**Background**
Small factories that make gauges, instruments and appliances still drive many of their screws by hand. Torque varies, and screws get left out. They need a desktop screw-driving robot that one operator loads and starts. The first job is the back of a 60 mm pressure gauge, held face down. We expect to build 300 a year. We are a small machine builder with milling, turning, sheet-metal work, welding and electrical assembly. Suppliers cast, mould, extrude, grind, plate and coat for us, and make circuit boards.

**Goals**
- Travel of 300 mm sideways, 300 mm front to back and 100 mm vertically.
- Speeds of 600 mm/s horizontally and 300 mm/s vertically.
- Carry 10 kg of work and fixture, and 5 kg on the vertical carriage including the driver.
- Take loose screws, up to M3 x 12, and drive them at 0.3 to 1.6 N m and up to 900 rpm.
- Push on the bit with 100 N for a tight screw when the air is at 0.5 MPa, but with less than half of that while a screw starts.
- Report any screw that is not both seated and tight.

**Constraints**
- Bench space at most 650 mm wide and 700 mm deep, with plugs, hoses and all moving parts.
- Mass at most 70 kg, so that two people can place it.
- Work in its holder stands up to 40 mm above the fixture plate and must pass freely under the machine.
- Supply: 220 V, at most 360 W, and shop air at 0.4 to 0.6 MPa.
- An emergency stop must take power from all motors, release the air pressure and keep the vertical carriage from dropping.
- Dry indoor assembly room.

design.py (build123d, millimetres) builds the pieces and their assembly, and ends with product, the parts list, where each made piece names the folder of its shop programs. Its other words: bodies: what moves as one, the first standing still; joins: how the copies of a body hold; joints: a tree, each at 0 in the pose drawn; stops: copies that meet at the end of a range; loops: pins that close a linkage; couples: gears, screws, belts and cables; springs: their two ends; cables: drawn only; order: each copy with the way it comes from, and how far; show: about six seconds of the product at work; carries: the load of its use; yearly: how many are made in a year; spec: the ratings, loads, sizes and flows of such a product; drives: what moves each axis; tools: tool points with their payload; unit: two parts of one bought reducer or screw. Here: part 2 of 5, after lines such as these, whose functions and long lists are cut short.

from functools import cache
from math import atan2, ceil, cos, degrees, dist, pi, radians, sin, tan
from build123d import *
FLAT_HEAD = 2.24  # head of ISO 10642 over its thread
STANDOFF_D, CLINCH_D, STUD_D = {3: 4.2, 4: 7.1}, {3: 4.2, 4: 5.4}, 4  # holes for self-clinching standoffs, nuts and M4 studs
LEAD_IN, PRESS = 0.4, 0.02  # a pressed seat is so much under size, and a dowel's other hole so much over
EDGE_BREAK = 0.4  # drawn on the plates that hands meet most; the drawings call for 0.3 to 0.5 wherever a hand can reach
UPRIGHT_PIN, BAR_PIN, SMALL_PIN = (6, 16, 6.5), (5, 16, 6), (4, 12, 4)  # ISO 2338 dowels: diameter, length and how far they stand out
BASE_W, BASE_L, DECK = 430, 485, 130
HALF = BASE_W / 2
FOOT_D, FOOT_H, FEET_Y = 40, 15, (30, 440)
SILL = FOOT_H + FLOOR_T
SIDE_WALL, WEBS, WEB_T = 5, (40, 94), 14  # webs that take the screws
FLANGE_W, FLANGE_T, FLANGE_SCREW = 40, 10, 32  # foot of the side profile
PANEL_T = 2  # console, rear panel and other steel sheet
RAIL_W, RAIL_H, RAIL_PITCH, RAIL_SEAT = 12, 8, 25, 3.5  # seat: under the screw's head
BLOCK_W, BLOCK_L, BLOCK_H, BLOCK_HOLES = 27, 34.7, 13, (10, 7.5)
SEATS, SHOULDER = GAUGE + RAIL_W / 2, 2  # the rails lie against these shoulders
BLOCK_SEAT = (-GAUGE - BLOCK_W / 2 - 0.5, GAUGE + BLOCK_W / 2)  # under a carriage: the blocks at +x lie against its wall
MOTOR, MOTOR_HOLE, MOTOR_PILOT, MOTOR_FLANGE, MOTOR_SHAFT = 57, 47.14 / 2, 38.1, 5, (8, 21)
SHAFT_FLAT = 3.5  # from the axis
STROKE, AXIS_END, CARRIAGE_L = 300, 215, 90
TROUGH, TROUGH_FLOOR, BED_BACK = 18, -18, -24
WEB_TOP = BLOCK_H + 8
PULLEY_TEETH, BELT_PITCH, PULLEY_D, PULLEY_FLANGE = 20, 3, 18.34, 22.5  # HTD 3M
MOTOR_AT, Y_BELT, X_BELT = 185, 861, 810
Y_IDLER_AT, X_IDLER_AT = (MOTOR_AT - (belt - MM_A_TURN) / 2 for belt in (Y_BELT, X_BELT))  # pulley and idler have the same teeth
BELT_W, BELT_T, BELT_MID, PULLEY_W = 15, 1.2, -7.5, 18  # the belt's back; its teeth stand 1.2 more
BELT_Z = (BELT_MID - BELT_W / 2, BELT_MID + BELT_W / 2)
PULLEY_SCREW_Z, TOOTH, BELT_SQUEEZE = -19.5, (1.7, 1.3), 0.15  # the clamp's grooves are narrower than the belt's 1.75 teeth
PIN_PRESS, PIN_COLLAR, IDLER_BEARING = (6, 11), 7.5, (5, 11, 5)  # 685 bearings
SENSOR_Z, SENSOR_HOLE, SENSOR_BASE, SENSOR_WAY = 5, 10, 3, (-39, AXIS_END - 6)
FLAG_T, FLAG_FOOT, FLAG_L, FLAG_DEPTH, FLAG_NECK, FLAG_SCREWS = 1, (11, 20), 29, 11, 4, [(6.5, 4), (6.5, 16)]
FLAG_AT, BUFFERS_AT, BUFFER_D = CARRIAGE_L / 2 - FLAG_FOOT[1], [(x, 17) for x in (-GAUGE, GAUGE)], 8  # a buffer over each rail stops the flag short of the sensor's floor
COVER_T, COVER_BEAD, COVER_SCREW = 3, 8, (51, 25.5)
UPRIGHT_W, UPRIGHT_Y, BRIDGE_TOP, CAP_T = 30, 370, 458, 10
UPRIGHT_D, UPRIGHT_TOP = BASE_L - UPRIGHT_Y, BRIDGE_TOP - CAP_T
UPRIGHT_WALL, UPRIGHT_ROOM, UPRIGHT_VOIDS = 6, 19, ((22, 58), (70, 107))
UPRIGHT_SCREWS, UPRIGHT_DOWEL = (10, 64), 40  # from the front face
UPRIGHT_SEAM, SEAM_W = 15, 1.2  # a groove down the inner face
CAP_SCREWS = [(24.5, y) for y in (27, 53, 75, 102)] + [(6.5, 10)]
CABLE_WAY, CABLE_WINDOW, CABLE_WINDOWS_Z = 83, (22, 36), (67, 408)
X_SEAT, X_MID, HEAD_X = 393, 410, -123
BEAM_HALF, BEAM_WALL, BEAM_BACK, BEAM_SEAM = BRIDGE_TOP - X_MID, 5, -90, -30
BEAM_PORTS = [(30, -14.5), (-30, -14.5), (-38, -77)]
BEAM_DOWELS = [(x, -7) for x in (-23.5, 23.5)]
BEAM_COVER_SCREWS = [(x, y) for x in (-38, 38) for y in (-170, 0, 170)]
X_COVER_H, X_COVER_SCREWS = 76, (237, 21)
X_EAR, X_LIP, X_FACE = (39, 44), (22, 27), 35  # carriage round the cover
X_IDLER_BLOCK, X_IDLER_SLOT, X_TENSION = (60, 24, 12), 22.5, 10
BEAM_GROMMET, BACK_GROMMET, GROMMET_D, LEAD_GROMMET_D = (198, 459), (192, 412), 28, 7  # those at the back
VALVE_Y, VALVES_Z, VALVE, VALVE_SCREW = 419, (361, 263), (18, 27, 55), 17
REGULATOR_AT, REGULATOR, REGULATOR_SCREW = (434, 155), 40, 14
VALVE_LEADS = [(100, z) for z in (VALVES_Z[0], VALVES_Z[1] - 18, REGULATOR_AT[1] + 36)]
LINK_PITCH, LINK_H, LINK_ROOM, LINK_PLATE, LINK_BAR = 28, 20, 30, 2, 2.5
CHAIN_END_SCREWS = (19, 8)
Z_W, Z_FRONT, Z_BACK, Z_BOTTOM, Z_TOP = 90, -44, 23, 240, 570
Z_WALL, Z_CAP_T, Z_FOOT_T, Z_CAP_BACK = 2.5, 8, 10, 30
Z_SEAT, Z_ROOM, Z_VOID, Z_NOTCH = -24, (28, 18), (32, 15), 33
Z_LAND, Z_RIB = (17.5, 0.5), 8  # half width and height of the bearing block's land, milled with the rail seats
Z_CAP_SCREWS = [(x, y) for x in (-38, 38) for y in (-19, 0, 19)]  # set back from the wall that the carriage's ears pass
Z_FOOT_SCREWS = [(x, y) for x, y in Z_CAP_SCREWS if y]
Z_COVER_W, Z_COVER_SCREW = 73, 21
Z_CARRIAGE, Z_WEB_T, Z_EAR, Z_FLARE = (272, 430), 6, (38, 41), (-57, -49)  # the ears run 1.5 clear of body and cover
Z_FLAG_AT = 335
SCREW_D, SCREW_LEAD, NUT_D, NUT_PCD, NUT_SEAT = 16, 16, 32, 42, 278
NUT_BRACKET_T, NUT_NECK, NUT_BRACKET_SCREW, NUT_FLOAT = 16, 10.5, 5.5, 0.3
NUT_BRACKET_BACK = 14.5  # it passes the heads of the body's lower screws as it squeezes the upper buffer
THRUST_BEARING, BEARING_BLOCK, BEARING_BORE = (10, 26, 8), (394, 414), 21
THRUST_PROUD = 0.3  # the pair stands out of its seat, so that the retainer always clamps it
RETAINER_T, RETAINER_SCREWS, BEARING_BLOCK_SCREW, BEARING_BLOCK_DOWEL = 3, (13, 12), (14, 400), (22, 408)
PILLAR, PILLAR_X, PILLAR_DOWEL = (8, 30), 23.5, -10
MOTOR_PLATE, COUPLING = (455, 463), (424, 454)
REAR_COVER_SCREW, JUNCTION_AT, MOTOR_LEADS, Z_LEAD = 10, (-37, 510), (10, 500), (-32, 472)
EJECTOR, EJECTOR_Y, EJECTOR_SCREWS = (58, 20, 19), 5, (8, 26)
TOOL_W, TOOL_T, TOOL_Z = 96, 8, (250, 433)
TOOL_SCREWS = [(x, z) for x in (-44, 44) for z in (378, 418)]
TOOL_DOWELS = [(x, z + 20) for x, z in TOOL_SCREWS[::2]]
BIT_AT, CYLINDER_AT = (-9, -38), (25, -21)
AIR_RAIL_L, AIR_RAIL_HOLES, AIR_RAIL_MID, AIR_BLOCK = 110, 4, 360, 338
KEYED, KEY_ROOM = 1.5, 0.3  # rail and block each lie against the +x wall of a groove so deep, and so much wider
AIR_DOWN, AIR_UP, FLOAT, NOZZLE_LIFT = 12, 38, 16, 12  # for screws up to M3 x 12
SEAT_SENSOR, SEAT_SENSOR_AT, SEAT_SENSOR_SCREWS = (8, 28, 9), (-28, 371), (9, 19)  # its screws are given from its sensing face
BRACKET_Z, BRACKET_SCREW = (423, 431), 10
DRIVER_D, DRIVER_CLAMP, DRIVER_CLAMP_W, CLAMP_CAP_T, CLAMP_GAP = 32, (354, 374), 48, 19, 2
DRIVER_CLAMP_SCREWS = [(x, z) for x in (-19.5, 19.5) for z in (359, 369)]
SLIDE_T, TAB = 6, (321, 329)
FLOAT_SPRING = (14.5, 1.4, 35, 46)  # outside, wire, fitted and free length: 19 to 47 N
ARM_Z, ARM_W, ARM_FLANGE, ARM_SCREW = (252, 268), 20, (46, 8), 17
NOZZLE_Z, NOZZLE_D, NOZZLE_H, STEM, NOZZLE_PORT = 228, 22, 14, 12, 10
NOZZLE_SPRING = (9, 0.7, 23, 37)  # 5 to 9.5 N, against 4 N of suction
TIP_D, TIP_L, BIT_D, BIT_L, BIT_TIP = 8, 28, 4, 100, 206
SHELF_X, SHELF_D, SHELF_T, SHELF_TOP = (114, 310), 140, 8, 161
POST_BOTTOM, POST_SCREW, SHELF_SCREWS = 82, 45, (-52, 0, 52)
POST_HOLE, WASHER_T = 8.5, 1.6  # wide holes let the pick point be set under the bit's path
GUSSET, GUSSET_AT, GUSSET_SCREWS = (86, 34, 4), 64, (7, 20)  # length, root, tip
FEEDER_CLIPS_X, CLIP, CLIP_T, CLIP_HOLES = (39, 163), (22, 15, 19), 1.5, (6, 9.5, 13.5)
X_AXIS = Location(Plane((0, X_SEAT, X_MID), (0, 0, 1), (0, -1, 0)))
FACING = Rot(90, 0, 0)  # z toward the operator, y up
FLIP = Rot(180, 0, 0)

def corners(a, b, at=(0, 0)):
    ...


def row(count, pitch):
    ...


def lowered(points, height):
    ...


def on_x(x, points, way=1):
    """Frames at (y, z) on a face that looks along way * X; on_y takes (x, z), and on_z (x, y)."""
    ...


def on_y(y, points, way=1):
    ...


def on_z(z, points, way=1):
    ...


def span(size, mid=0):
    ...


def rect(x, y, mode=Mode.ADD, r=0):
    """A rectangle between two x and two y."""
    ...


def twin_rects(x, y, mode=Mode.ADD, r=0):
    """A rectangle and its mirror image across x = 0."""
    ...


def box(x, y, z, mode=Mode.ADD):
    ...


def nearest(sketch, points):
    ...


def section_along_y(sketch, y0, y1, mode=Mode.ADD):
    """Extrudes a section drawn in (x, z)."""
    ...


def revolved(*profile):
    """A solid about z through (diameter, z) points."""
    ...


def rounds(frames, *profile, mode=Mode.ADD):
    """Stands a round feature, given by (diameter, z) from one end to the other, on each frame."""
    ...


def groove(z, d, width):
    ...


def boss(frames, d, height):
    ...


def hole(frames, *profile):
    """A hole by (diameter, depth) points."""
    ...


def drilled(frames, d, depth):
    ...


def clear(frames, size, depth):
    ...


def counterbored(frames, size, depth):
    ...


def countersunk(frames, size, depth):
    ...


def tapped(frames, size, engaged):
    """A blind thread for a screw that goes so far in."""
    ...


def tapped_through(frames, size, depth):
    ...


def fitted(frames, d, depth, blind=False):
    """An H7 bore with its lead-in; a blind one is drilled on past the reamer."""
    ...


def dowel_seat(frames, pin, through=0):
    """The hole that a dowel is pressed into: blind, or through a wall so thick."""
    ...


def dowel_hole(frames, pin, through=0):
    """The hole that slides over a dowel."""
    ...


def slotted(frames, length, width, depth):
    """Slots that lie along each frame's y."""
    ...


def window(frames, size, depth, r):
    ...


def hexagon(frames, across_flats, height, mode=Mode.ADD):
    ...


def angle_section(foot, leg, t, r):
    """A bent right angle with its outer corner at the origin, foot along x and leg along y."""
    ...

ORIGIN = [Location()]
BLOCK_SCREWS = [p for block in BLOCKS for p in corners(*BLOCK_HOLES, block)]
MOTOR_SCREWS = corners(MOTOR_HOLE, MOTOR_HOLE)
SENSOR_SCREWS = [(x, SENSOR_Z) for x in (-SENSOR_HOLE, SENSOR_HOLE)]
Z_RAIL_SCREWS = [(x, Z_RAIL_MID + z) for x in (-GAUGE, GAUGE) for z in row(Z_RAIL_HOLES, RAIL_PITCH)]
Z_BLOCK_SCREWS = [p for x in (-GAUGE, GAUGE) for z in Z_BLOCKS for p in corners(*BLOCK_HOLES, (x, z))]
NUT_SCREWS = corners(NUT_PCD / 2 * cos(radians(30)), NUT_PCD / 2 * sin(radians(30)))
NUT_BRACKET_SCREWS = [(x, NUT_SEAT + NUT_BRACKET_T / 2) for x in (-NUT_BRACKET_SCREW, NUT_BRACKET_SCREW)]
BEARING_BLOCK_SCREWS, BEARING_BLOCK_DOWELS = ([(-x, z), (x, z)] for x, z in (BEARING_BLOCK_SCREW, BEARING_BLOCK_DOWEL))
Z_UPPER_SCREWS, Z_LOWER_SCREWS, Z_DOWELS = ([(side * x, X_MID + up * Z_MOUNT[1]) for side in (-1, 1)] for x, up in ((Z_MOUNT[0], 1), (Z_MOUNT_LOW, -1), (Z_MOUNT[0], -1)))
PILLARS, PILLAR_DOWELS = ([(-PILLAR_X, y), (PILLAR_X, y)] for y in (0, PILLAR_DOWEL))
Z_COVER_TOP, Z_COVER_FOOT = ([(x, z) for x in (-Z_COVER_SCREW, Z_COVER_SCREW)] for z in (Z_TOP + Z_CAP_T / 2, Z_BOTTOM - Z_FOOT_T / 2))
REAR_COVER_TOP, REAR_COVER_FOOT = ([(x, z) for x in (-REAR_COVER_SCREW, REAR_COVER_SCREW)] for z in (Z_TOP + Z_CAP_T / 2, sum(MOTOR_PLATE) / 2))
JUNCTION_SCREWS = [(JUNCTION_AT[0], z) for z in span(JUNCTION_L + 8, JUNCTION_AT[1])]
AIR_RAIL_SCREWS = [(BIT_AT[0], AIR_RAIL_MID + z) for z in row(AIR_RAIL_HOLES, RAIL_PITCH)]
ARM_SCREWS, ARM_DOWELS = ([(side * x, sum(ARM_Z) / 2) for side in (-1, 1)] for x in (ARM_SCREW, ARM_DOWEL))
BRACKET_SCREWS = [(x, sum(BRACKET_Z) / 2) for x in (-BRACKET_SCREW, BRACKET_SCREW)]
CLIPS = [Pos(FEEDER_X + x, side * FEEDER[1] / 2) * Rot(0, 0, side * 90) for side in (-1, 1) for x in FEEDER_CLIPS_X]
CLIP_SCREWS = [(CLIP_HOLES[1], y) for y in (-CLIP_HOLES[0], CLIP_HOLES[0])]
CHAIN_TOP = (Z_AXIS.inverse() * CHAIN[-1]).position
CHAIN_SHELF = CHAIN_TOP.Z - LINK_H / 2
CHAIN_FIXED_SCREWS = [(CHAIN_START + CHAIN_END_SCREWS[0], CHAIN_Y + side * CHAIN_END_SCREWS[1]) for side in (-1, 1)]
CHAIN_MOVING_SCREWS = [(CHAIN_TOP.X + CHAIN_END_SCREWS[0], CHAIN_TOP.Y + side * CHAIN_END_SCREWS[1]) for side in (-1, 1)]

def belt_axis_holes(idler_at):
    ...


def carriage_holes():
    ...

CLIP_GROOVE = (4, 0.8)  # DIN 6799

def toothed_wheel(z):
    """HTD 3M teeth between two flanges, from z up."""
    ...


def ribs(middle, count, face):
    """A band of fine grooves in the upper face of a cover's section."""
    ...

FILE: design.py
# ================================================================ Bridge


def beside_beam(points):
    """Points (x, z) of the X axis as (y, z) on an upright."""
    return [(X_SEAT - UPRIGHT_Y - z, X_MID + x) for x, z in points]


def upright():
    """The right-hand extrusion with the holes that both uprights have; the origin is under its inner front edge."""
    with BuildPart() as part:
        with BuildSketch(Plane.XY.offset(SILL)):
            rect((0, UPRIGHT_W), (0, UPRIGHT_D), r=1)
            for void in UPRIGHT_VOIDS:
                rect((UPRIGHT_WALL, UPRIGHT_ROOM), void, Mode.SUBTRACT, 1)
            rect(span(SEAM_W), span(SEAM_W, UPRIGHT_SEAM), Mode.SUBTRACT)
        extrude(amount=UPRIGHT_TOP - SILL)
        counterbored(on_x(UPRIGHT_W, [(y, z) for y in UPRIGHT_SCREWS for z in WEBS]), 6, UPRIGHT_W)
        dowel_hole(on_x(0, [(UPRIGHT_DOWEL, z) for z in WEBS] + beside_beam(BEAM_DOWELS), -1), UPRIGHT_PIN, UPRIGHT_WALL)
        drilled(on_x(UPRIGHT_W, beside_beam(BEAM_PORTS)), 11, UPRIGHT_W - UPRIGHT_ROOM)  # the beam's screws bear on the inner wall
        clear(on_x(UPRIGHT_WALL, beside_beam(BEAM_PORTS)), 6, UPRIGHT_WALL)
        tapped(on_z(UPRIGHT_TOP, CAP_SCREWS), 4, 6.5)
        tapped(on_y(0, [(X_COVER_SCREWS[0] - HALF, z) for z in span(2 * X_COVER_SCREWS[1], X_MID)], -1), 3, 7)
        tapped(on_x(0, beside_beam(BUFFERS_AT), -1), 4, 6)
    return part.part


def make_left_upright():
    with BuildPart() as part:
        mirror(upright(), Plane.YZ)
        tapped(on_x(0, beside_beam(SENSOR_SCREWS)), 3, 5)
    return part.part


X_TENSION_AT = (X_TENSION, BED_BACK - X_IDLER_BLOCK[2] / 2)


def make_right_upright():
    outer = UPRIGHT_W - UPRIGHT_ROOM
    with BuildPart() as part:
        add(upright())
        window(on_x(0, [(CABLE_WAY, z) for z in CABLE_WINDOWS_Z], -1), CABLE_WINDOW[::-1], UPRIGHT_WALL, 7)
        drilled(on_x(UPRIGHT_W, beside_beam([X_TENSION_AT]) + VALVE_LEADS), 8.5, outer)
        clear(on_x(UPRIGHT_WALL, beside_beam([X_TENSION_AT])), 4, UPRIGHT_WALL)
        tapped(on_x(UPRIGHT_W, [(VALVE_Y - UPRIGHT_Y, z) for mid in VALVES_Z for z in span(2 * VALVE_SCREW, mid)]), 3, 7)
        tapped(on_x(UPRIGHT_W, [(REGULATOR_AT[0] - UPRIGHT_Y, z) for z in span(2 * REGULATOR_SCREW, REGULATOR_AT[1])]), 4, 10)
    return part.part


def make_right_cap():
    with BuildPart() as part:
        box((0, UPRIGHT_W), (0, UPRIGHT_D), (0, CAP_T))
        chamfer(part.edges(), EDGE_BREAK)
        counterbored(on_z(CAP_T, CAP_SCREWS), 4, CAP_T)
    return part.part


def make_left_cap():
    with BuildPart() as part:
        mirror(make_right_cap(), Plane.YZ)
    return part.part


def off_world(frames, datum):
    return [datum.inverse() * frame for frame in frames]


def make_beam():
    """Rails and belt lie in front of its web, motor and cables behind; a lip roofs the carriage."""
    inner, front = BEAM_HALF - BEAM_WALL, X_SEAT - UPRIGHT_Y
    with BuildSketch() as section:
        rect(span(2 * BEAM_HALF), (BEAM_BACK, SHOULDER))
        rect((BEAM_HALF - COVER_T, BEAM_HALF), (0, front))
        rect(span(2 * SEATS), (0, SHOULDER), Mode.SUBTRACT)
        rect(span(2 * TROUGH), (TROUGH_FLOOR, 4), Mode.SUBTRACT, 2)
        twin_rects((35, inner), (TROUGH_FLOOR - 1, -4), Mode.SUBTRACT, 2)
        rect(span(2 * inner), (BEAM_BACK + 6, BED_BACK), Mode.SUBTRACT, 2)
        rect((-31, 33), (BEAM_BACK, BEAM_BACK + 7), Mode.SUBTRACT)
        rect((-BEAM_HALF, -31), (BEAM_BACK, BEAM_BACK + 20))
        rect(span(SEAM_W, BEAM_HALF), span(SEAM_W, BEAM_SEAM), Mode.SUBTRACT)
        fillet(nearest(section, [(BEAM_HALF, front)]), 2.5)
    with BuildPart() as part:
        section_along_y(section.sketch, -AXIS_END, AXIS_END)
        belt_axis_holes(X_IDLER_AT)
        tapped(on_z(BED_BACK, [(x, X_IDLER_AT) for x in (-X_IDLER_SLOT, X_IDLER_SLOT)], -1), 5, 12)
        for way in (-1, 1):
            tapped(on_y(way * AXIS_END, BEAM_PORTS, way), 6, 10)
            dowel_seat(on_y(way * AXIS_END, BEAM_DOWELS, way), UPRIGHT_PIN)
        tapped_through(on_z(BEAM_BACK, [p for p in BEAM_COVER_SCREWS if p[0] > 0], -1), 3, 6)
        tapped(on_z(BEAM_BACK, [p for p in BEAM_COVER_SCREWS if p[0] < 0], -1), 3, 6)
        tapped_through(off_world(on_z(BRIDGE_TOP, CHAIN_FIXED_SCREWS), X_AXIS), 4, BEAM_WALL)
        drilled(off_world(on_z(BRIDGE_TOP, [BEAM_GROMMET]), X_AXIS), GROMMET_D, BEAM_WALL)
    return part.part


def make_beam_back():
    with BuildPart() as part:
        with BuildSketch():
            RectangleRounded(2 * BEAM_HALF - 1, 2 * AXIS_END - 1, 2)
        extrude(amount=-PANEL_T)
        clear(on_z(0, BEAM_COVER_SCREWS), 3, PANEL_T)
        drilled(on_z(0, [(BACK_GROMMET[1] - X_MID, -BACK_GROMMET[0])]), GROMMET_D, PANEL_T)
    return part.part


def make_x_cover():
    with BuildSketch() as section:
        rect(span(X_COVER_H), (0, COVER_T))
        for x, count in ((-32, 4), (-2.5, 8), (32, 4)):
            ribs(x, count, COVER_T)
    with BuildPart() as part:
        section_along_y(section.sketch, *span(BASE_W + 2 * UPRIGHT_W))
        countersunk(on_z(COVER_T, corners(*X_COVER_SCREWS[::-1])), 3, COVER_T)
    return part.part


def behind_head(points):
    """Points (x, z) of the Z axis as (x, y) on the X carriage."""
    return [(z - X_MID, -x) for x, z in points]


def make_x_carriage():  # a C that closes round the X cover
    with BuildSketch() as section:
        rect(span(2 * X_EAR[1]), (BLOCK_H - SHOULDER, X_FACE), r=1)
        rect(BLOCK_SEAT, (0, BLOCK_H), Mode.SUBTRACT)
        rect(span(2 * X_EAR[0]), (WEB_TOP, X_LIP[1]), Mode.SUBTRACT, 0.5)
        rect(span(2 * X_LIP[0]), (WEB_TOP + 1, X_FACE), Mode.SUBTRACT)
    with BuildPart() as part:
        section_along_y(section.sketch, *span(CARRIAGE_L))
        carriage_holes()
        drilled(on_z(X_FACE, [p for p in BLOCK_SCREWS if abs(p[0]) > X_LIP[0]]), 6.6, X_FACE - X_LIP[1])
        tapped_through(on_z(X_FACE, behind_head(Z_UPPER_SCREWS + Z_LOWER_SCREWS)), 5, X_FACE - X_LIP[1])
        dowel_seat(on_z(X_FACE, behind_head(Z_DOWELS)), SMALL_PIN, X_FACE - X_LIP[1])
    return part.part


def make_x_idler_block():  # a bolt through the right upright pulls it
    with BuildPart() as part:
        box(span(X_IDLER_BLOCK[0]), span(X_IDLER_BLOCK[1]), (-X_IDLER_BLOCK[2], 0))
        fitted(ORIGIN, PIN_PRESS[0], X_IDLER_BLOCK[2])
        slotted(on_z(0, [(-X_IDLER_SLOT, 0), (X_IDLER_SLOT, 0)]), 11.5, 5.5, X_IDLER_BLOCK[2])
        tapped(on_y(-X_IDLER_BLOCK[1] / 2, [(X_TENSION, -X_IDLER_BLOCK[2] / 2)], -1), 4, 14)
    return part.part


# ================================================================ Z axis


def make_z_body():
    bay = Z_W / 2 - Z_WALL
    with BuildPart() as part:
        with BuildSketch(Plane.XY.offset(Z_BOTTOM)):
            rect(span(Z_W), (Z_FRONT, Z_BACK), r=1)
            rect(span(2 * bay), (Z_FRONT, Z_SEAT - SHOULDER), Mode.SUBTRACT)
            rect(span(2 * SEATS), (Z_FRONT, Z_SEAT), Mode.SUBTRACT)
            rect(span(2 * TROUGH), (Z_FRONT, 0), Mode.SUBTRACT)
            rect(span(2 * Z_ROOM[0]), (-Z_ROOM[1], Z_ROOM[1] + Z_LAND[1]), Mode.SUBTRACT, 0.5)
            rect(span(2 * Z_LAND[0]), (Z_ROOM[1], Z_BACK))
            for side in (-1, 1):
                twin_rects((Z_VOID[0], bay), (side * Z_RIB / 2, side * Z_VOID[1]), Mode.SUBTRACT, 0.5)
        extrude(amount=Z_TOP - Z_BOTTOM)
        window(on_y(Z_BACK, [(0, Z_TOP)]), (2 * (Z_TOP - MOTOR_PLATE[0] + 2), 2 * Z_NOTCH + 1), Z_BACK - Z_FRONT, 9)  # room for the motor
        tapped_through(on_y(Z_SEAT, Z_RAIL_SCREWS, -1), 3, -Z_SEAT - Z_ROOM[1])
        drilled(on_y(Z_SEAT - SHOULDER, Z_UPPER_SCREWS, -1), 9, SHOULDER - Z_SEAT + Z_RIB / 2)
        clear(on_y(Z_BACK, Z_UPPER_SCREWS + Z_LOWER_SCREWS), 5, Z_BACK - Z_VOID[1])
        dowel_hole(on_y(Z_BACK, Z_DOWELS), SMALL_PIN, Z_BACK - Z_VOID[1])
        clear(on_y(Z_BACK, BEARING_BLOCK_SCREWS), 4, Z_BACK - Z_ROOM[1])
        dowel_seat(on_y(Z_BACK, BEARING_BLOCK_DOWELS), SMALL_PIN, Z_BACK - Z_ROOM[1])
        tapped(on_z(Z_TOP, Z_CAP_SCREWS), 4, 8.5)
        tapped(on_z(Z_BOTTOM, Z_FOOT_SCREWS, -1), 4, 10)
    return part.part


def make_z_cap():
    with BuildPart() as part:
        box(span(Z_W), (Z_FRONT, Z_CAP_BACK), (0, Z_CAP_T))
        counterbored(on_z(Z_CAP_T, Z_CAP_SCREWS), 4, Z_CAP_T)
        tapped_through(on_z(Z_CAP_T, [(x, EJECTOR_Y) for x in EJECTOR_SCREWS]), 3, Z_CAP_T)
        tapped(on_y(Z_FRONT, lowered(Z_COVER_TOP, Z_TOP), -1), 3, 7)
        tapped(on_y(Z_CAP_BACK, lowered(REAR_COVER_TOP, Z_TOP)), 3, 6)
    return part.part


Z_BUFFER_Y = Z_SEAT - BLOCK_H - 1


def make_z_foot():  # the 608 bearing at the end of the ball screw floats in it
    with BuildPart() as part:
        box(span(Z_W), (Z_FRONT, Z_BACK), (-Z_FOOT_T, 0))
        fitted(ORIGIN, 22, 8)
        drilled(ORIGIN, 18, Z_FOOT_T)
        clear(on_z(0, Z_FOOT_SCREWS), 4, Z_FOOT_T)
        tapped_through(on_z(0, [(0, Z_BUFFER_Y)]), 4, Z_FOOT_T)
        tapped(on_y(Z_FRONT, lowered(Z_COVER_FOOT, Z_BOTTOM), -1), 3, 7)
    return part.part


def make_z_cover():
    with BuildPart() as part:
        with BuildSketch():
            rect(span(Z_COVER_W), (Z_BOTTOM - Z_FOOT_T, Z_TOP + Z_CAP_T), r=1)
        extrude(amount=COVER_T)
        clear(on_z(COVER_T, Z_COVER_TOP + Z_COVER_FOOT), 3, COVER_T)
    return part.part


def make_z_back():  # closes the motor's room
    with BuildPart() as part:
        with BuildSketch():
            rect(span(Z_W), (MOTOR_PLATE[0], Z_TOP + Z_CAP_T), r=2)
        extrude(amount=-PANEL_T)
        clear(on_z(0, REAR_COVER_TOP + REAR_COVER_FOOT), 3, PANEL_T)
        drilled(on_z(0, JUNCTION_SCREWS), CLINCH_D[3], PANEL_T)
        drilled(on_z(0, [MOTOR_LEADS]), GROMMET_D, PANEL_T)
        drilled(on_z(0, [Z_LEAD]), LEAD_GROMMET_D, PANEL_T)
    return part.part


CHAIN_BRACKET_T, CHAIN_BRACKET_X, CHAIN_BRACKET_EAR = 4, (-Z_W / 2, -15), (REAR_COVER_SCREW + 7, 14)
CHAIN_BRACKET_REACH = CHAIN_TOP.Y + LINK_ROOM / 2 + 5 - Z_CAP_BACK - PANEL_T
CHAIN_BRACKET_AT = (0, Z_CAP_BACK + PANEL_T, CHAIN_SHELF - CHAIN_BRACKET_T)


def make_chain_bracket():
    _, y0, z0 = CHAIN_BRACKET_AT
    t, top = CHAIN_BRACKET_T, Z_TOP + Z_CAP_T - z0
    with BuildPart() as part:
        extrude(Plane.YZ.offset(CHAIN_BRACKET_X[0]) * angle_section(CHAIN_BRACKET_REACH, top, t, t), CHAIN_BRACKET_X[1] - CHAIN_BRACKET_X[0], dir=(1, 0, 0))
        box((CHAIN_BRACKET_X[0], CHAIN_BRACKET_EAR[0]), (0, t), (top - CHAIN_BRACKET_EAR[1], top))
        clear(on_y(t, lowered(REAR_COVER_TOP, z0)), 3, t)
        tapped_through(on_z(t, lowered(CHAIN_MOVING_SCREWS, y0)), 4, t)
    return part.part


Z_WEB = (Z_SEAT - BLOCK_H - Z_WEB_T, Z_SEAT - BLOCK_H)


def make_z_carriage():  # its ears come out through the slots beside the Z cover
    with BuildPart() as part:
        with BuildSketch(Plane.XY.offset(Z_CARRIAGE[0])):
            rect(span(2 * Z_EAR[1]), (Z_WEB[0], Z_WEB[1] + SHOULDER))
            rect(BLOCK_SEAT, (Z_WEB[1], Z_SEAT), Mode.SUBTRACT)
            twin_rects(Z_EAR, (Z_FLARE[0], Z_WEB[1]))
            twin_rects((Z_EAR[0], TOOL_W / 2), Z_FLARE)
        extrude(amount=Z_CARRIAGE[1] - Z_CARRIAGE[0])
        counterbored(on_y(Z_WEB[0], Z_BLOCK_SCREWS, -1), 3, Z_WEB_T)
        countersunk(on_y(Z_WEB[0], NUT_BRACKET_SCREWS, -1), 4, Z_WEB_T)
        tapped_through(on_y(Z_WEB[0], [(x, Z_FLAG_AT + z) for x, z in FLAG_SCREWS], -1), 3, Z_WEB_T)
        drilled(on_y(Z_WEB[0], Z_LOWER_SCREWS, -1), 10, Z_WEB_T)  # the body's lower screws go in through these
        tapped_through(on_y(Z_FLARE[0], TOOL_SCREWS, -1), 4, Z_FLARE[1] - Z_FLARE[0])
        dowel_seat(on_y(Z_FLARE[0], TOOL_DOWELS, -1), SMALL_PIN, Z_FLARE[1] - Z_FLARE[0])
    return part.part


def make_nut_bracket():  # the nut finds its own place in the wide bore before it is screwed tight
    x, y = Z_ROOM[0] - 1.5, Z_ROOM[1] - 1
    half = [(NUT_NECK, Z_WEB[1]), (NUT_NECK, NUT_NECK - 2 * y), (y, -y), (x, -y), (x, NUT_BRACKET_BACK)]
    with BuildPart() as part:
        with BuildSketch() as outline:
            Polygon(*half, *[(-a, b) for a, b in reversed(half)], align=None)
            fillet(nearest(outline, [(side * a, b) for a, b in half[1:3] for side in (-1, 1)]), 6)
            Circle(NUT_D / 2 + NUT_FLOAT, mode=Mode.SUBTRACT)
            rect(span(18), (0, y), Mode.SUBTRACT)
        extrude(amount=NUT_BRACKET_T)
        tapped_through(on_z(NUT_BRACKET_T, NUT_SCREWS), 4, NUT_BRACKET_T)
        tapped(on_y(Z_WEB[1], lowered(NUT_BRACKET_SCREWS, NUT_SEAT), -1), 4, 10)
    return part.part


def make_bearing_block():  # seat of two 7000 angular-contact bearings
    height = BEARING_BLOCK[1] - BEARING_BLOCK[0]
    with BuildPart() as part:
        with BuildSketch():
            rect(span(2 * Z_ROOM[0] - 1), (1 - Z_ROOM[1], Z_ROOM[1]), r=1.5)
        extrude(amount=-height)
        fitted(ORIGIN, THRUST_BEARING[1], 2 * THRUST_BEARING[2] - THRUST_PROUD)
        drilled(ORIGIN, BEARING_BORE, height)
        tapped(on_z(0, corners(*RETAINER_SCREWS)), 3, 5)
        tapped_through(on_z(0, PILLARS), 4, height)
        tapped(on_y(Z_ROOM[1], lowered(BEARING_BLOCK_SCREWS, BEARING_BLOCK[1])), 4, 7)
        dowel_hole(on_y(Z_ROOM[1], lowered(BEARING_BLOCK_DOWELS, BEARING_BLOCK[1])) + on_z(0, PILLAR_DOWELS), SMALL_PIN)
    return part.part


def make_bearing_retainer():
    with BuildPart() as part:
        with BuildSketch():
            RectangleRounded(2 * RETAINER_SCREWS[0] + 10, 2 * RETAINER_SCREWS[1] + 10, 4)
            Circle(BEARING_BORE / 2, mode=Mode.SUBTRACT)
        extrude(amount=RETAINER_T)
        clear(on_z(RETAINER_T, corners(*RETAINER_SCREWS)), 3, RETAINER_T)
    return part.part


PILLAR_L = MOTOR_PLATE[0] - BEARING_BLOCK[1]
PILLAR_ENDS = on_z(0, [(0, PILLAR_DOWEL)], -1) + on_z(PILLAR_L, [(0, PILLAR_DOWEL)])


def make_motor_pillar():  # its dowels carry the screw's axis from the bearing block to the motor plate
    with BuildPart() as part:
        box(span(PILLAR[0]), span(PILLAR[1]), (0, PILLAR_L))
        drilled([Pos(0, 0, PILLAR_L)], 5.5, PILLAR_L)
        dowel_seat(PILLAR_ENDS, SMALL_PIN)
    return part.part


def make_motor_plate():  # for a NEMA 23 motor
    t = MOTOR_PLATE[1] - MOTOR_PLATE[0]
    with BuildPart() as part:
        box(span(2 * Z_NOTCH - 8), (Z_SEAT - 9, Z_CAP_BACK), (-t, 0))
        fitted(ORIGIN, MOTOR_PILOT + 0.1, t)
        tapped_through(on_z(0, MOTOR_SCREWS), 4, t)
        counterbored(on_z(0, PILLARS), 4, t)
        dowel_hole(on_z(0, PILLAR_DOWELS), SMALL_PIN, t)
        tapped_through(on_z(0, [(x, Z_SEAT - z) for x, z in SENSOR_SCREWS]), 3, t)
        tapped(on_y(Z_CAP_BACK, lowered(REAR_COVER_FOOT, MOTOR_PLATE[1])), 3, 6)
    return part.part


# ================================================================ Driver head


def make_tool_plate():
    with BuildPart() as part:
        box(span(TOOL_W), (0, TOOL_T), TOOL_Z)
        chamfer(part.edges(), EDGE_BREAK)
        clear(on_y(0, TOOL_SCREWS, -1), 4, TOOL_T)
        slotted([Pos(BIT_AT[0] - KEY_ROOM / 2, 0, AIR_RAIL_MID) * FACING], AIR_RAIL_L + RAIL_W + 1, RAIL_W + KEY_ROOM, KEYED)
        tapped_through(on_y(0, AIR_RAIL_SCREWS + [(SEAT_SENSOR_AT[0], SEAT_SENSOR_AT[1] + z) for z in SEAT_SENSOR_SCREWS], -1), 3, TOOL_T)
        dowel_seat(on_y(0, [(BIT_AT[0] + x, z) for x, z in ARM_DOWELS], -1), SMALL_PIN, TOOL_T)
        dowel_hole(on_y(TOOL_T, TOOL_DOWELS), SMALL_PIN)
        tapped_through(on_y(0, [(BIT_AT[0] + x, z) for x, z in ARM_SCREWS], -1), 4, TOOL_T)
        countersunk(on_y(TOOL_T, [(CYLINDER_AT[0] + x, z) for x, z in BRACKET_SCREWS]), 4, TOOL_T)
    return part.part


def make_cylinder_bracket():
    t, back = BRACKET_Z[1] - BRACKET_Z[0], -CYLINDER_AT[1]
    with BuildPart() as part:
        with BuildSketch() as outline:
            Polygon((-15, back), (-15, back - 12), (-12, -13), (12, -13), (15, back - 12), (15, back), align=None)
            fillet(nearest(outline, [(-12, -13), (12, -13)]), 8)
        extrude(amount=t)
        drilled([Pos(0, 0, t)], 16.5, t)  # ISO 6432 nose, M16 x 1.5
        tapped(on_y(back, lowered(BRACKET_SCREWS, BRACKET_Z[0])), 4, 8)
    return part.part


SLIDE_SEAT = KEYED - BIT_AT[1] - BLOCK_H
SLIDE_FRONT, SLIDE_BACK = SLIDE_SEAT - SLIDE_T, SLIDE_SEAT + KEYED
ROD_AT, ROD_GUIDE = (CYLINDER_AT[0] - BIT_AT[0], CYLINDER_AT[1] - BIT_AT[1]), 8

def make_driver_slide():
    """Rides on the air slide's block, with the rear half of the driver's clamp above and the spring's tab below."""
    with BuildSketch() as plate:
        rect(span(DRIVER_CLAMP_W), (TAB[0], DRIVER_CLAMP[1]))
        rect((0, ROD_AT[0] + 8), TAB)
        fillet(nearest(plate, [(DRIVER_CLAMP_W / 2, TAB[1])]), 4.2)
    with BuildPart() as part:
        section_along_y(plate.sketch, SLIDE_FRONT, SLIDE_BACK)
        box(span(DRIVER_CLAMP_W), (CLAMP_GAP / 2, SLIDE_FRONT), DRIVER_CLAMP)
        box((DRIVER_D / 2 + 1, ROD_AT[0] + 8), (ROD_AT[1] - 8, SLIDE_BACK), TAB)
        drilled([Pos(0, 0, DRIVER_CLAMP[1])], DRIVER_D, DRIVER_CLAMP[1] - DRIVER_CLAMP[0])
        box(span(BLOCK_W + KEY_ROOM, -KEY_ROOM / 2), (SLIDE_SEAT, SLIDE_BACK), (TAB[0], DRIVER_CLAMP[1]), Mode.SUBTRACT)
        counterbored(on_y(SLIDE_FRONT, corners(*BLOCK_HOLES, (0, AIR_BLOCK)), -1), 3, SLIDE_T)
        tapped(on_y(CLAMP_GAP / 2, DRIVER_CLAMP_SCREWS, -1), 4, 10)
        fitted([Pos(*ROD_AT, TAB[1])], ROD_GUIDE, TAB[1] - TAB[0])
    return part.part


def make_clamp_cap():
    height = DRIVER_CLAMP[1] - DRIVER_CLAMP[0]
    with BuildPart() as part:
        box(span(DRIVER_CLAMP_W), (-CLAMP_CAP_T, -CLAMP_GAP / 2), (0, height))
        drilled([Pos(0, 0, height)], DRIVER_D, height)
        counterbored(on_y(-CLAMP_CAP_T, lowered(DRIVER_CLAMP_SCREWS, DRIVER_CLAMP[0]), -1), 4, CLAMP_CAP_T - CLAMP_GAP / 2)
    return part.part


ROD_END, ROD_SHOULDER, SPRING_TOP = -18, TAB[0] - TAB[1], FLOAT_SPRING[2]  # from the tab's upper face
PUSH_ROD = [(5, ROD_END), (6, ROD_END + 0.5), (6, ROD_SHOULDER), (ROD_GUIDE - 0.05, ROD_SHOULDER), (ROD_GUIDE - 0.05, FLOAT), (11, FLOAT), (11, SPRING_TOP),
            (15, SPRING_TOP), (15, SPRING_TOP + 2.5), (14, SPRING_TOP + 3)]
PUSH_ROD_RELIEF, PUSH_ROD_SOCKET = (4.6, 2), 12  # with the jam nut, 15 of the piston rod's 16 of thread


def make_push_rod():
    """Screwed onto the piston rod: it pushes the slide down through the spring, with the cylinder's whole thrust once its shoulder lands, and lifts it by the nut."""
    with BuildPart() as part:
        rounds(ORIGIN, *PUSH_ROD)
        groove(ROD_SHOULDER - PUSH_ROD_RELIEF[1], *PUSH_ROD_RELIEF)
        tapped([Pos(0, 0, PUSH_ROD[-1][1])], 6, PUSH_ROD_SOCKET)
    return part.part


def coil(outside, wire, fitted_length, _):
    with BuildPart() as part:
        with BuildSketch():
            Circle(outside / 2)
            Circle(outside / 2 - wire, mode=Mode.SUBTRACT)
        extrude(amount=fitted_length)
    return part.part


def make_float_spring():
    return coil(*FLOAT_SPRING)


def make_nozzle_spring():
    return coil(*NOZZLE_SPRING)


ARM_NOSE, LOCK_SCREW_Z = 13.5, 11  # in front of the bit, and above the arm's underside
STEM_SEAT, STEM_ROOM = (15, 13.5), 0.5  # diameter and length of the nozzle's seat, which bears the set screw; room over it and round the stem


def make_nozzle_arm():
    height, back = ARM_Z[1] - ARM_Z[0], -BIT_AT[1]
    with BuildPart() as part:
        with BuildSketch() as outline:
            rect(span(ARM_FLANGE[0]), (back - ARM_FLANGE[1], back))
            rect(span(ARM_W), (-ARM_NOSE, back))
            fillet(nearest(outline, [(x, back - ARM_FLANGE[1]) for x in span(ARM_W)]), 3.2)
            fillet(nearest(outline, [(x, -ARM_NOSE) for x in span(ARM_W)]), 7)
        extrude(amount=height)
        fitted([FLIP], STEM_SEAT[0], STEM_SEAT[1] + STEM_ROOM)
        drilled([FLIP], STEM + STEM_ROOM, height)
        clear(on_y(back - ARM_FLANGE[1], lowered(ARM_SCREWS, ARM_Z[0]), -1), 4, ARM_FLANGE[1])
        dowel_hole(on_y(back, lowered(ARM_DOWELS, ARM_Z[0])), SMALL_PIN)
        tapped_through(on_y(-ARM_NOSE, [(0, LOCK_SCREW_Z)], -1), 4, ARM_W / 2)
    return part.part


FINE, FINE_CORE, STUD_L, STUD_THREAD = (STEM, 0.75), 11.3, 3.5, 4.5  # M12 x 0.75 for the cap
NECK_D, NECK_END, STEM_END, NOZZLE_FLAT = 18, ARM_Z[0] - NOZZLE_Z, ARM_Z[1] - NOZZLE_Z, NOZZLE_D / 2 - 1
GUIDE_L, SPRING_BORE, GALLERY_D, GALLERY = 21, 9.5, 10, (4, 17)  # the gallery keeps the tip's cross hole open to the port at every lift
SEAT_D, SEAT_END = STEM_SEAT[0] - 0.02, NECK_END + STEM_SEAT[1]
NOZZLE = [(NOZZLE_D - 2, 0), (NOZZLE_D, 1), (NOZZLE_D, NOZZLE_H - 0.5), (NOZZLE_D - 1, NOZZLE_H), (NECK_D, NOZZLE_H), (NECK_D, NECK_END), (SEAT_D, NECK_END),
          (SEAT_D, SEAT_END - LEAD_IN), (SEAT_D - 2 * LEAD_IN, SEAT_END), (STEM - 0.02, SEAT_END), (STEM - 0.02, STEM_END + STUD_L - 0.4), (STEM - 0.8, STEM_END + STUD_L)]


def make_nozzle():
    """The brass guide of the sliding tip; the cap draws it tight in the arm."""
    with BuildPart() as part:
        rounds(ORIGIN, *NOZZLE)
        hole([FLIP], (TIP_D, 0), (TIP_D, GUIDE_L), (SPRING_BORE, GUIDE_L), (SPRING_BORE, STEM_END + STUD_L))
        rounds(ORIGIN, *[(GALLERY_D, z) for z in GALLERY], mode=Mode.SUBTRACT)
        box((-NOZZLE_D, -NOZZLE_FLAT), span(NOZZLE_D), (0, NOZZLE_H), Mode.SUBTRACT)
        tapped_through(on_x(-NOZZLE_FLAT, [(0, NOZZLE_PORT)], -1), 5, NOZZLE_FLAT)
    return part.part


NOZZLE_CAP, SEAL_WASHER = [(15, 0), (16, 0.5), (16, 8), (14, 9)], (4.3, 9, 0.8)
CAP_THREAD, CAP_FLOOR, SEAL_D, SEAL_GAP = STUD_L + 0.8, 5.5, 6.6, 1.8
SEAL_Z = CAP_FLOOR + SEAL_WASHER[2]
CAP_BORES = [(BIT_D + 0.5, NOZZLE_CAP[-1][1]), (SEAL_D, SEAL_Z + SEAL_GAP), (SEAL_WASHER[1] + 0.1, SEAL_Z), (FINE_CORE, CAP_FLOOR)]  # diameter and depth


def make_nozzle_cap():
    """Squeezes the greased O-ring round the bit; the spring holds a washer under it."""
    with BuildPart() as part:
        rounds(ORIGIN, *NOZZLE_CAP)
        for bore in [*CAP_BORES, (FINE[0], CAP_THREAD)]:
            drilled([FLIP], *bore)
    return part.part


TIP_SHANK, TIP_HEAD, TIP_SPIGOT = TIP_D - 0.03, SPRING_BORE - 0.2, 7
TIP_SEAT, TIP_TOP = (STEM_END + CAP_FLOOR - gap for gap in (NOZZLE_SPRING[2], NOZZLE_LIFT))
NOZZLE_TIP = [(TIP_SHANK, -TIP_L), (TIP_SHANK, GUIDE_L), (TIP_HEAD, GUIDE_L), (TIP_HEAD, TIP_SEAT), (TIP_SPIGOT, TIP_SEAT), (TIP_SPIGOT, TIP_TOP)]
TIP_MOUTH, TIP_BORE, TIP_PORT = (5.8, 2), 5, (2.5, 4.5)  # the port's diameter and height


def make_nozzle_tip():
    """Slides in the nozzle, and is changed to suit the screw; this one takes the head of an M3 pan screw."""
    with BuildPart() as part:
        rounds(ORIGIN, *NOZZLE_TIP)
        drilled([Pos(0, 0, TIP_TOP)], TIP_BORE, TIP_TOP + TIP_L)
        fitted([Pos(0, 0, -TIP_L) * FLIP], *TIP_MOUTH)
        drilled(on_x(-TIP_D / 2, [(0, TIP_PORT[1])], -1), TIP_PORT[0], TIP_D)
    return part.part


# ================================================================ Feeder shelf


def make_shelf():
    with BuildPart() as part:
        box(SHELF_X, span(SHELF_D), (-SHELF_T, 0))
        chamfer(part.edges(), EDGE_BREAK)
        clear(on_z(0, [(HALF + SHELF_T / 2, y) for y in SHELF_SCREWS]), 4, SHELF_T)
        tapped_through([clip * frame for clip in CLIPS for frame in on_z(0, CLIP_SCREWS)], 3, SHELF_T)
    return part.part


SHELF_UNDER = SHELF_TOP - SHELF_T
GUSSET_HOLES = [(y, SHELF_UNDER - z) for y in (-GUSSET_AT, GUSSET_AT) for z in GUSSET_SCREWS]


def make_shelf_post():
    with BuildPart() as part:
        box((0, SHELF_T), span(SHELF_D), (POST_BOTTOM, SHELF_UNDER))
        chamfer(part.edges(), EDGE_BREAK)
        drilled(on_x(SHELF_T, [(y, WEBS[1]) for y in (-POST_SCREW, POST_SCREW)]), POST_HOLE, SHELF_T)
        countersunk(on_x(0, GUSSET_HOLES, -1), 4, SHELF_T)
        tapped(on_z(SHELF_UNDER, [(SHELF_T / 2, y) for y in SHELF_SCREWS]), 4, 8)
    return part.part


def make_gusset():
    length, root, tip = GUSSET
    with BuildSketch() as outline:
        Polygon((0, 0), (0, -root), (length, -tip), (length, 0), align=None)
    with BuildPart() as part:
        section_along_y(outline.sketch, *span(SHELF_T))
        tapped(on_x(0, [(0, -z) for z in GUSSET_SCREWS], -1), 4, 8)
    return part.part


def make_feeder_clip():
    with BuildPart() as part:
        section_along_y(angle_section(*CLIP[1:], CLIP_T, CLIP_T), *span(CLIP[0]))
        clear(on_z(CLIP_T, CLIP_SCREWS), 3, CLIP_T)
        clear(on_x(CLIP_T, [(0, CLIP_HOLES[2])]), 3, CLIP_T)
    return part.part


# ================================================================ Standard parts

HEADS = {"Cap": {3: (5.5, 3), 4: (7, 4), 5: (8.5, 5), 6: (10, 6)}, "Button": {3: (5.7, 1.65), 4: (7.6, 2.2), 5: (9.5, 2.75)}}
KEYS = {"Cap": {3: 2.5, 4: 3, 5: 4, 6: 5}, "Button": {3: 2, 4: 2.5, 5: 3}, "Flat": {3: 2, 4: 2.5}, "Set": {3: 1.5, 4: 2}}
STANDARDS = {"Cap": "ISO4762", "Button": "ISO7380", "Flat": "ISO10642", "Set": "ISO4026"}


@cache
def make_screw(kind, size, length):
    d, h = HEADS.get(kind, {}).get(size, (FLAT_HEAD * size, 0))
    head = {"Cap": [(size, 0), (d, 0), (d, 0.9 * h), (0.9 * d, h)], "Button": [(size, 0), (d, 0), (d, 0.15 * h), (0.8 * d, 0.65 * h), (0.45 * d, h)],
            "Flat": [(size, (size - d) / 2), (d, 0)], "Set": [(size, 0)]}[kind]
    with BuildPart() as part:
        rounds(ORIGIN, (0.78 * size, -length), (size, 0.12 * size - length), *head)
        hexagon([Pos(0, 0, h)], KEYS[kind][size], -0.55 * (h if kind == "Cap" else 0.8 * size), Mode.SUBTRACT)
    return part.part


@cache
def make_nut(size, across_flats, height):
    with BuildPart() as part:
        hexagon(ORIGIN, across_flats, height)
        drilled([FLIP], size, height)
    return part.part


def make_lock_nut():
    with BuildPart() as part:
        hexagon(ORIGIN, 10, 5.2)
        rounds(ORIGIN, (9.4, 5.2), (8, 7))
        drilled([FLIP], 6, 7)
    return part.part


@cache
def make_ring(bore, outside, height):
    return revolved((bore, 0), (outside, 0), (outside, height), (bore, height))


@cache
def make_bearing_ring(bore, outside, width, outer):
    ring = 0.32 * (outside - bore)
    if not outer:
        return make_ring(bore, bore + ring, width)
    shield, race = bore + ring + 0.1, outside - ring
    return revolved((shield, 0.3), (race, 0.3), (race, 0), (outside - 0.6, 0), (outside, 0.3), (outside, width - 0.3), (outside - 0.6, width), (race, width), (race, width - 0.3), (shield, width - 0.3))


@cache
def make_dowel(d, length):
    return revolved((0, 0), (d - 1, 0), (d, 0.5), (d, length - 0.5), (d - 1, length), (0, length))


def make_clinch_nut(size):
    d, height = {3: (6.3, 1.5), 4: (7.9, 2)}[size]
    return revolved((size, -0.9), (CLINCH_D[size], -0.9), (CLINCH_D[size], 0), (d, 0), (d, height), (size, height))


def make_clinch_stud():
    return revolved((0, 0), (STUD_D, 0), (STUD_D, 11.5), (STUD_D - 0.9, 12), (0, 12))


def make_e_clip():
    with BuildPart() as part:
        with BuildSketch():
            Circle(4.5)
            Circle(CLIP_GROOVE[0] / 2, mode=Mode.SUBTRACT)
            rect((0, 5), span(3.4), Mode.SUBTRACT)
        extrude(amount=0.7)
    return part.part


def make_o_ring():
    with BuildPart() as part:
        Torus(2.75, 0.75)
    return part.part


def make_gland():
    with BuildPart() as part:
        rounds(ORIGIN, (12, -8), (12, 5.5), (16.7, 5.5), (16.7, 16), (12, 22))
        hexagon(ORIGIN, 15, 3.5)
        drilled([Pos(0, 0, 22)], 6, 30)
    return part.part


def make_grommet(d, wall):
    bore, rim = span(6, d)
    return revolved((bore, -wall - 1.5), (rim, -wall - 1.5), (rim, -wall), (d, -wall), (d, 0), (rim, 0), (rim - 1, 1.5), (bore, 1.5))


def make_foot():
    with BuildPart() as part:
        rounds(ORIGIN, (FOOT_D - 6, 0), (FOOT_D, FOOT_H), (8, FOOT_H), (8, SILL + FLANGE_T - 1), (6.5, SILL + FLANGE_T))
    return part.part


@cache
def make_buffer(length):
    return revolved((0, -6), (3.2, -6), (4, -5.5), (4, 0), (BUFFER_D, 0), (BUFFER_D, length - 1), (BUFFER_D - 2, length), (0, length))


# ================================================================ Guides and drives


def rail_section(play=0.0):
    with BuildSketch() as section:
        rect(span(RAIL_W + 2 * play), (0, RAIL_H + play))
        twin_rects((RAIL_W / 2 - 1 + play, RAIL_W), span(2 - 2 * play, 5.5), Mode.SUBTRACT)  # ball tracks
    return section.sketch


@cache
def make_rail(length, holes):
    with BuildPart() as part:
        section_along_y(rail_section(), *span(length))
        chamfer(part.faces().filter_by(Axis.Y).edges(), LEAD_IN)  # leads the blocks' balls on
        hole(on_z(RAIL_H, [(0, y) for y in row(holes, RAIL_PITCH)]), (6, 0), (6, RAIL_H - RAIL_SEAT), (3.5, RAIL_H - RAIL_SEAT), (3.5, RAIL_H))
    return part.part


@cache
def make_block():
    with BuildPart() as part:
        box(span(BLOCK_W), span(21.7), (3, BLOCK_H))
        box(span(BLOCK_W - 1), span(BLOCK_L), (3, BLOCK_H - 0.5))  # end caps with their wipers
        section_along_y(rail_section(0.03), *span(BLOCK_L), Mode.SUBTRACT)
        drilled(on_z(BLOCK_H, corners(*BLOCK_HOLES)), 3, 4.5)
    return part.part


@cache
def make_motor(length):
    """NEMA 23: the flange's face is z = 0, and the body lies below."""
    with BuildPart() as part:
        with BuildSketch():
            RectangleRounded(MOTOR, MOTOR, 4)
        extrude(amount=-MOTOR_FLANGE)
        with BuildSketch():
            Rectangle(MOTOR, MOTOR)
            for x, y in corners(MOTOR / 2, MOTOR / 2):
                rect(span(20, x), span(20, y), Mode.SUBTRACT, 4)
        extrude(amount=-length)
        rounds(ORIGIN, (MOTOR_PILOT, 0), (MOTOR_PILOT, 1.3), (MOTOR_PILOT - 0.6, 1.6))
        drilled(on_z(0, MOTOR_SCREWS), 5, MOTOR_FLANGE)
        hole([Pos(0, 0, 1.6)], (MOTOR_SHAFT[0] + 0.06, 0), (MOTOR_SHAFT[0] + 0.06, 10), (30.1, 10), (30.1, 44.1))
    return part.part


@cache
def make_rotor():
    d, length = MOTOR_SHAFT
    with BuildPart() as part:
        rounds(ORIGIN, (30, -42.45), (30, -8.45), (d, -8.45), (d, length - 0.5), (d - 1, length))
        box((SHAFT_FLAT, d), span(d), (2, length), Mode.SUBTRACT)
    return part.part


@cache
def make_pulley():
    """HTD 3M, 20 teeth; heights as on the axis."""
    low, high = span(PULLEY_W, BELT_MID)
    with BuildPart() as part:
        rounds(ORIGIN, (16, BED_BACK + 2), (16, low))
        toothed_wheel(low)
        drilled([Pos(0, 0, high)], MOTOR_SHAFT[0], high - BED_BACK)
        drilled(on_x(8, [(0, PULLEY_SCREW_Z)]), 3, 6)
    return part.part


def make_belt(idler_at):  # the band without its teeth
    with BuildPart() as part:
        with BuildSketch(Plane.XY.offset(BELT_Z[0])), Locations((0, (MOTOR_AT + idler_at) / 2)):
            SlotCenterToCenter(MOTOR_AT - idler_at, PULLEY_D + 2 * BELT_T, rotation=90)
            SlotCenterToCenter(MOTOR_AT - idler_at, PULLEY_D, rotation=90, mode=Mode.SUBTRACT)
        extrude(amount=BELT_W)
    return part.part


@cache
def make_sensor():
    """Slotted optical sensor; the fork points along z, and its gap lies across x."""
    with BuildPart() as part:
        box(span(27), span(7), (0, SENSOR_BASE))
        box(span(13), span(7), (0, 14))
        box(span(5), span(7), (4, 14), Mode.SUBTRACT)
        drilled(on_z(SENSOR_BASE, [(-SENSOR_HOLE, 0), (SENSOR_HOLE, 0)]), 3.2, SENSOR_BASE)
    return part.part


def make_seat_sensor():
    """Inductive switch behind the driver's slide, whose upper edge uncovers it in the last millimetre of a screw."""
    width, length, height = SEAT_SENSOR
    with BuildPart() as part:
        box(span(width), (-width / 2, length - width / 2), (0, height))
        counterbored(on_z(height, [(0, y) for y in SEAT_SENSOR_SCREWS]), 3, height)
    return part.part


THRUST_TOP = BEARING_BLOCK[1] + THRUST_PROUD
THRUST_SEAT = THRUST_TOP - 2 * THRUST_BEARING[2]
SCREW_TOP, COUPLING_D, COUPLING_SCREWS = 438, 25, (430, 448)
NUT_FLANGE_T = 10
FOOT_JOURNAL = 8.005  # ground to k5 for the 608 bearing


def make_ball_screw():  # bought with its ends machined; the ball track is left out
    with BuildPart() as part:
        rounds(ORIGIN, (7.2, Z_BOTTOM - 7.4), (FOOT_JOURNAL, Z_BOTTOM - 7), (FOOT_JOURNAL, Z_BOTTOM), (12, Z_BOTTOM), (12, Z_BOTTOM + 1), (SCREW_D, Z_BOTTOM + 3), (SCREW_D, THRUST_SEAT - 6), (14, THRUST_SEAT - 5),
               (14, THRUST_SEAT), (10, THRUST_SEAT), (10, COUPLING[0] - 1), (8, COUPLING[0] - 1), (8, SCREW_TOP - 0.5), (7, SCREW_TOP))
        box(span(8), (-8, -SHAFT_FLAT), (COUPLING[0] + 1, SCREW_TOP), Mode.SUBTRACT)
    return part.part


def make_ball_nut():
    with BuildPart() as part:
        with BuildSketch():
            Circle(26.5)
            Rectangle(53, 34, mode=Mode.INTERSECT)
        extrude(amount=-NUT_FLANGE_T)
        rounds(ORIGIN, (NUT_D, 0), (NUT_D, 27.5), (NUT_D - 1, 28))
        drilled([Pos(0, 0, 28)], SCREW_D + 0.06, 28 + NUT_FLANGE_T)
        clear(on_z(0, NUT_SCREWS), 4, NUT_FLANGE_T)
    return part.part


def make_screw_nut():
    with BuildPart() as part:
        add(make_ring(10, 16, 8))
        with PolarLocations(8, 4), Locations((0, 0, 6)):
            Box(3, 3, 4, mode=Mode.SUBTRACT)
    return part.part


def make_coupling():
    """A beam coupling with a set screw at each end."""
    with BuildPart() as part:
        rounds(ORIGIN, (COUPLING_D, COUPLING[0]), (COUPLING_D, COUPLING[1]))
        for z in row(4, 2.4):
            groove(sum(COUPLING) / 2 + z - 0.3, COUPLING_D - 5, 0.6)
        drilled([Pos(0, 0, COUPLING[1])], 8, COUPLING[1] - COUPLING[0])
        drilled(on_y(-COUPLING_D / 2, [(0, z) for z in COUPLING_SCREWS], -1), 4, 10)
    return part.part


# ================================================================ Drag chain

LINK_PIN, LINK_NECK = 6, LINK_H / 2 + 0.3
INNER_PLATE = (LINK_ROOM / 2, LINK_ROOM / 2 + LINK_PLATE)
OUTER_PLATE = (INNER_PLATE[1] + 0.2, INNER_PLATE[1] + 0.2 + LINK_PLATE)


def link_plates(outer, at, reach):
    """A pair of side plates, round about the pin at x = at and square at x = reach; outer ones have the holes, inner ones the pins."""
    with BuildSketch() as plate:
        with Locations((at, 0)):
            Circle(LINK_H / 2)
        rect((at, reach), span(LINK_H))
    for side in (-1, 1):
        near, far = (side * y for y in (OUTER_PLATE if outer else INNER_PLATE))
        section_along_y(plate.sketch, min(near, far), max(near, far))
        if outer:
            drilled(on_y(far, [(at, 0)], side), LINK_PIN + 0.2, LINK_PLATE)
        else:
            boss(on_y(far, [(at, 0)], side), LINK_PIN, LINK_PLATE + 0.2)


@cache
def make_chain_link():
    with BuildPart() as part:
        box((LINK_NECK, LINK_PITCH - LINK_NECK), span(2 * OUTER_PLATE[1]), span(LINK_H))
        box(span(11, LINK_PITCH / 2), span(LINK_ROOM), span(LINK_H))
        box((0, LINK_PITCH), span(LINK_ROOM), span(LINK_H - 2 * LINK_BAR), Mode.SUBTRACT)
        link_plates(False, 0, LINK_NECK)
        link_plates(True, LINK_PITCH, LINK_PITCH - LINK_NECK)
    return part.part


def make_chain_end(outer):
    """The end bracket: its cheeks slope down to a floor with two screw holes."""
    end, floor = LINK_PITCH, -LINK_H / 2 + LINK_BAR
    with BuildSketch() as cheek:
        Polygon((LINK_NECK, -LINK_H / 2), (end, -LINK_H / 2), (end, floor), (LINK_NECK + 2, LINK_H / 2), (LINK_NECK, LINK_H / 2), align=None)
    with BuildPart() as part:
        section_along_y(cheek.sketch, *span(2 * OUTER_PLATE[1]))
        box((0, end), span(LINK_ROOM), (floor, LINK_H), Mode.SUBTRACT)
        link_plates(outer, 0, LINK_NECK)
        clear(on_z(floor, [(CHAIN_END_SCREWS[0], side * CHAIN_END_SCREWS[1]) for side in (-1, 1)]), 4, LINK_BAR)
    return part.part


# ================================================================ Screwdriver: about the bit's axis

CHUCK_Z, NOSE_Z, GEAR_CASE_Z, DRIVER_TOP, LEVER_Z = 290, 301, 327, 497, (402, 460)
DRIVER_ROWS = [(DRIVER_CLAMP[1], 32.5), (400, 33), (430, 34.5), (460, 35), (478, 34), (486, 31.5), (492, 24), (DRIVER_TOP, 21)]  # height and diameter
BAIL_Z, BAIL_TOP = 493, 534


def lever_shape():
    with BuildSketch() as outline:
        rect(span(11), LEVER_Z)
        fillet(outline.vertices().group_by(Axis.Y)[0], 4.5)
        fillet(outline.vertices().group_by(Axis.Y)[-1], 1)
    return outline.sketch


def make_driver_body():
    with BuildPart() as part:
        with BuildSketch(Plane.XZ):
            with BuildLine():
                Spline(*[(d / 2, z) for z, d in DRIVER_ROWS])
                Polyline((DRIVER_ROWS[-1][1] / 2, DRIVER_TOP), (0, DRIVER_TOP), (0, DRIVER_CLAMP[1]), (DRIVER_ROWS[0][1] / 2, DRIVER_CLAMP[1]))
            make_face()
        revolve(axis=Axis.Z)
        section_along_y(lever_shape(), -20, -14, Mode.SUBTRACT)
        for side in (-1, 1):
            drilled(on_x(side * 14, [(0, BAIL_Z)], side), 1.9, 7)
    return part.part


def make_driver_lever():
    with BuildPart() as part:
        section_along_y(lever_shape(), -19.5, -14)
        fillet(part.faces().sort_by(Axis.Y)[0].edges(), 0.8)
    return part.part


def make_driver_gear_case():
    with BuildPart() as part:
        rounds(ORIGIN, (DRIVER_D - 2, GEAR_CASE_Z), (DRIVER_D, GEAR_CASE_Z + 1), (DRIVER_D, DRIVER_CLAMP[1]))
    return part.part


def make_driver_nose():
    """The fluted nut that sets the clutch."""
    with BuildPart() as part:
        rounds(ORIGIN, (16, NOSE_Z), (21, NOSE_Z + 4), (21, GEAR_CASE_Z))
        with PolarLocations(10.8, 12), Locations((0, 0, NOSE_Z + 13)):
            Cylinder(1, 14, mode=Mode.SUBTRACT)
        hole([Pos(0, 0, NOSE_Z) * FLIP], (8.06, 0), (8.06, 8), (12.1, 8), (12.1, 20.1))
    return part.part


def make_driver_chuck():
    with BuildPart() as part:
        rounds(ORIGIN, (10, CHUCK_Z), (12, CHUCK_Z + 1.5), (12, NOSE_Z - 2.5), (8, NOSE_Z - 0.5), (8, NOSE_Z + 8.05), (12, NOSE_Z + 8.05), (12, NOSE_Z + 20.05))
        drilled([Pos(0, 0, CHUCK_Z) * FLIP], BIT_D, BIT_TIP + BIT_L - CHUCK_Z)
        box((1, 3), span(4), (BIT_TIP + BIT_L - 5, BIT_TIP + BIT_L))  # drives the bit's half-moon end
    return part.part


def make_bit():
    with BuildPart() as part:
        rounds(ORIGIN, (1, 0), (BIT_D, 3), (BIT_D, BIT_L))
        for x, y in corners(2.4, 2.4):
            box(span(4, x), span(4, y), (0, 5), Mode.SUBTRACT)  # cross point
        box((1, 3), span(4), (BIT_L - 5, BIT_L), Mode.SUBTRACT)
    return part.part


def make_driver_plug():
    with BuildPart() as part:
        rounds(ORIGIN, (14, DRIVER_TOP), (14, DRIVER_TOP + 6), (13, DRIVER_TOP + 7))
    return part.part


CORD_BEND, CORD_LEAN, FERRITE = (595, 25), 58, (19, 34)  # height and radius of the bend; diameter and length
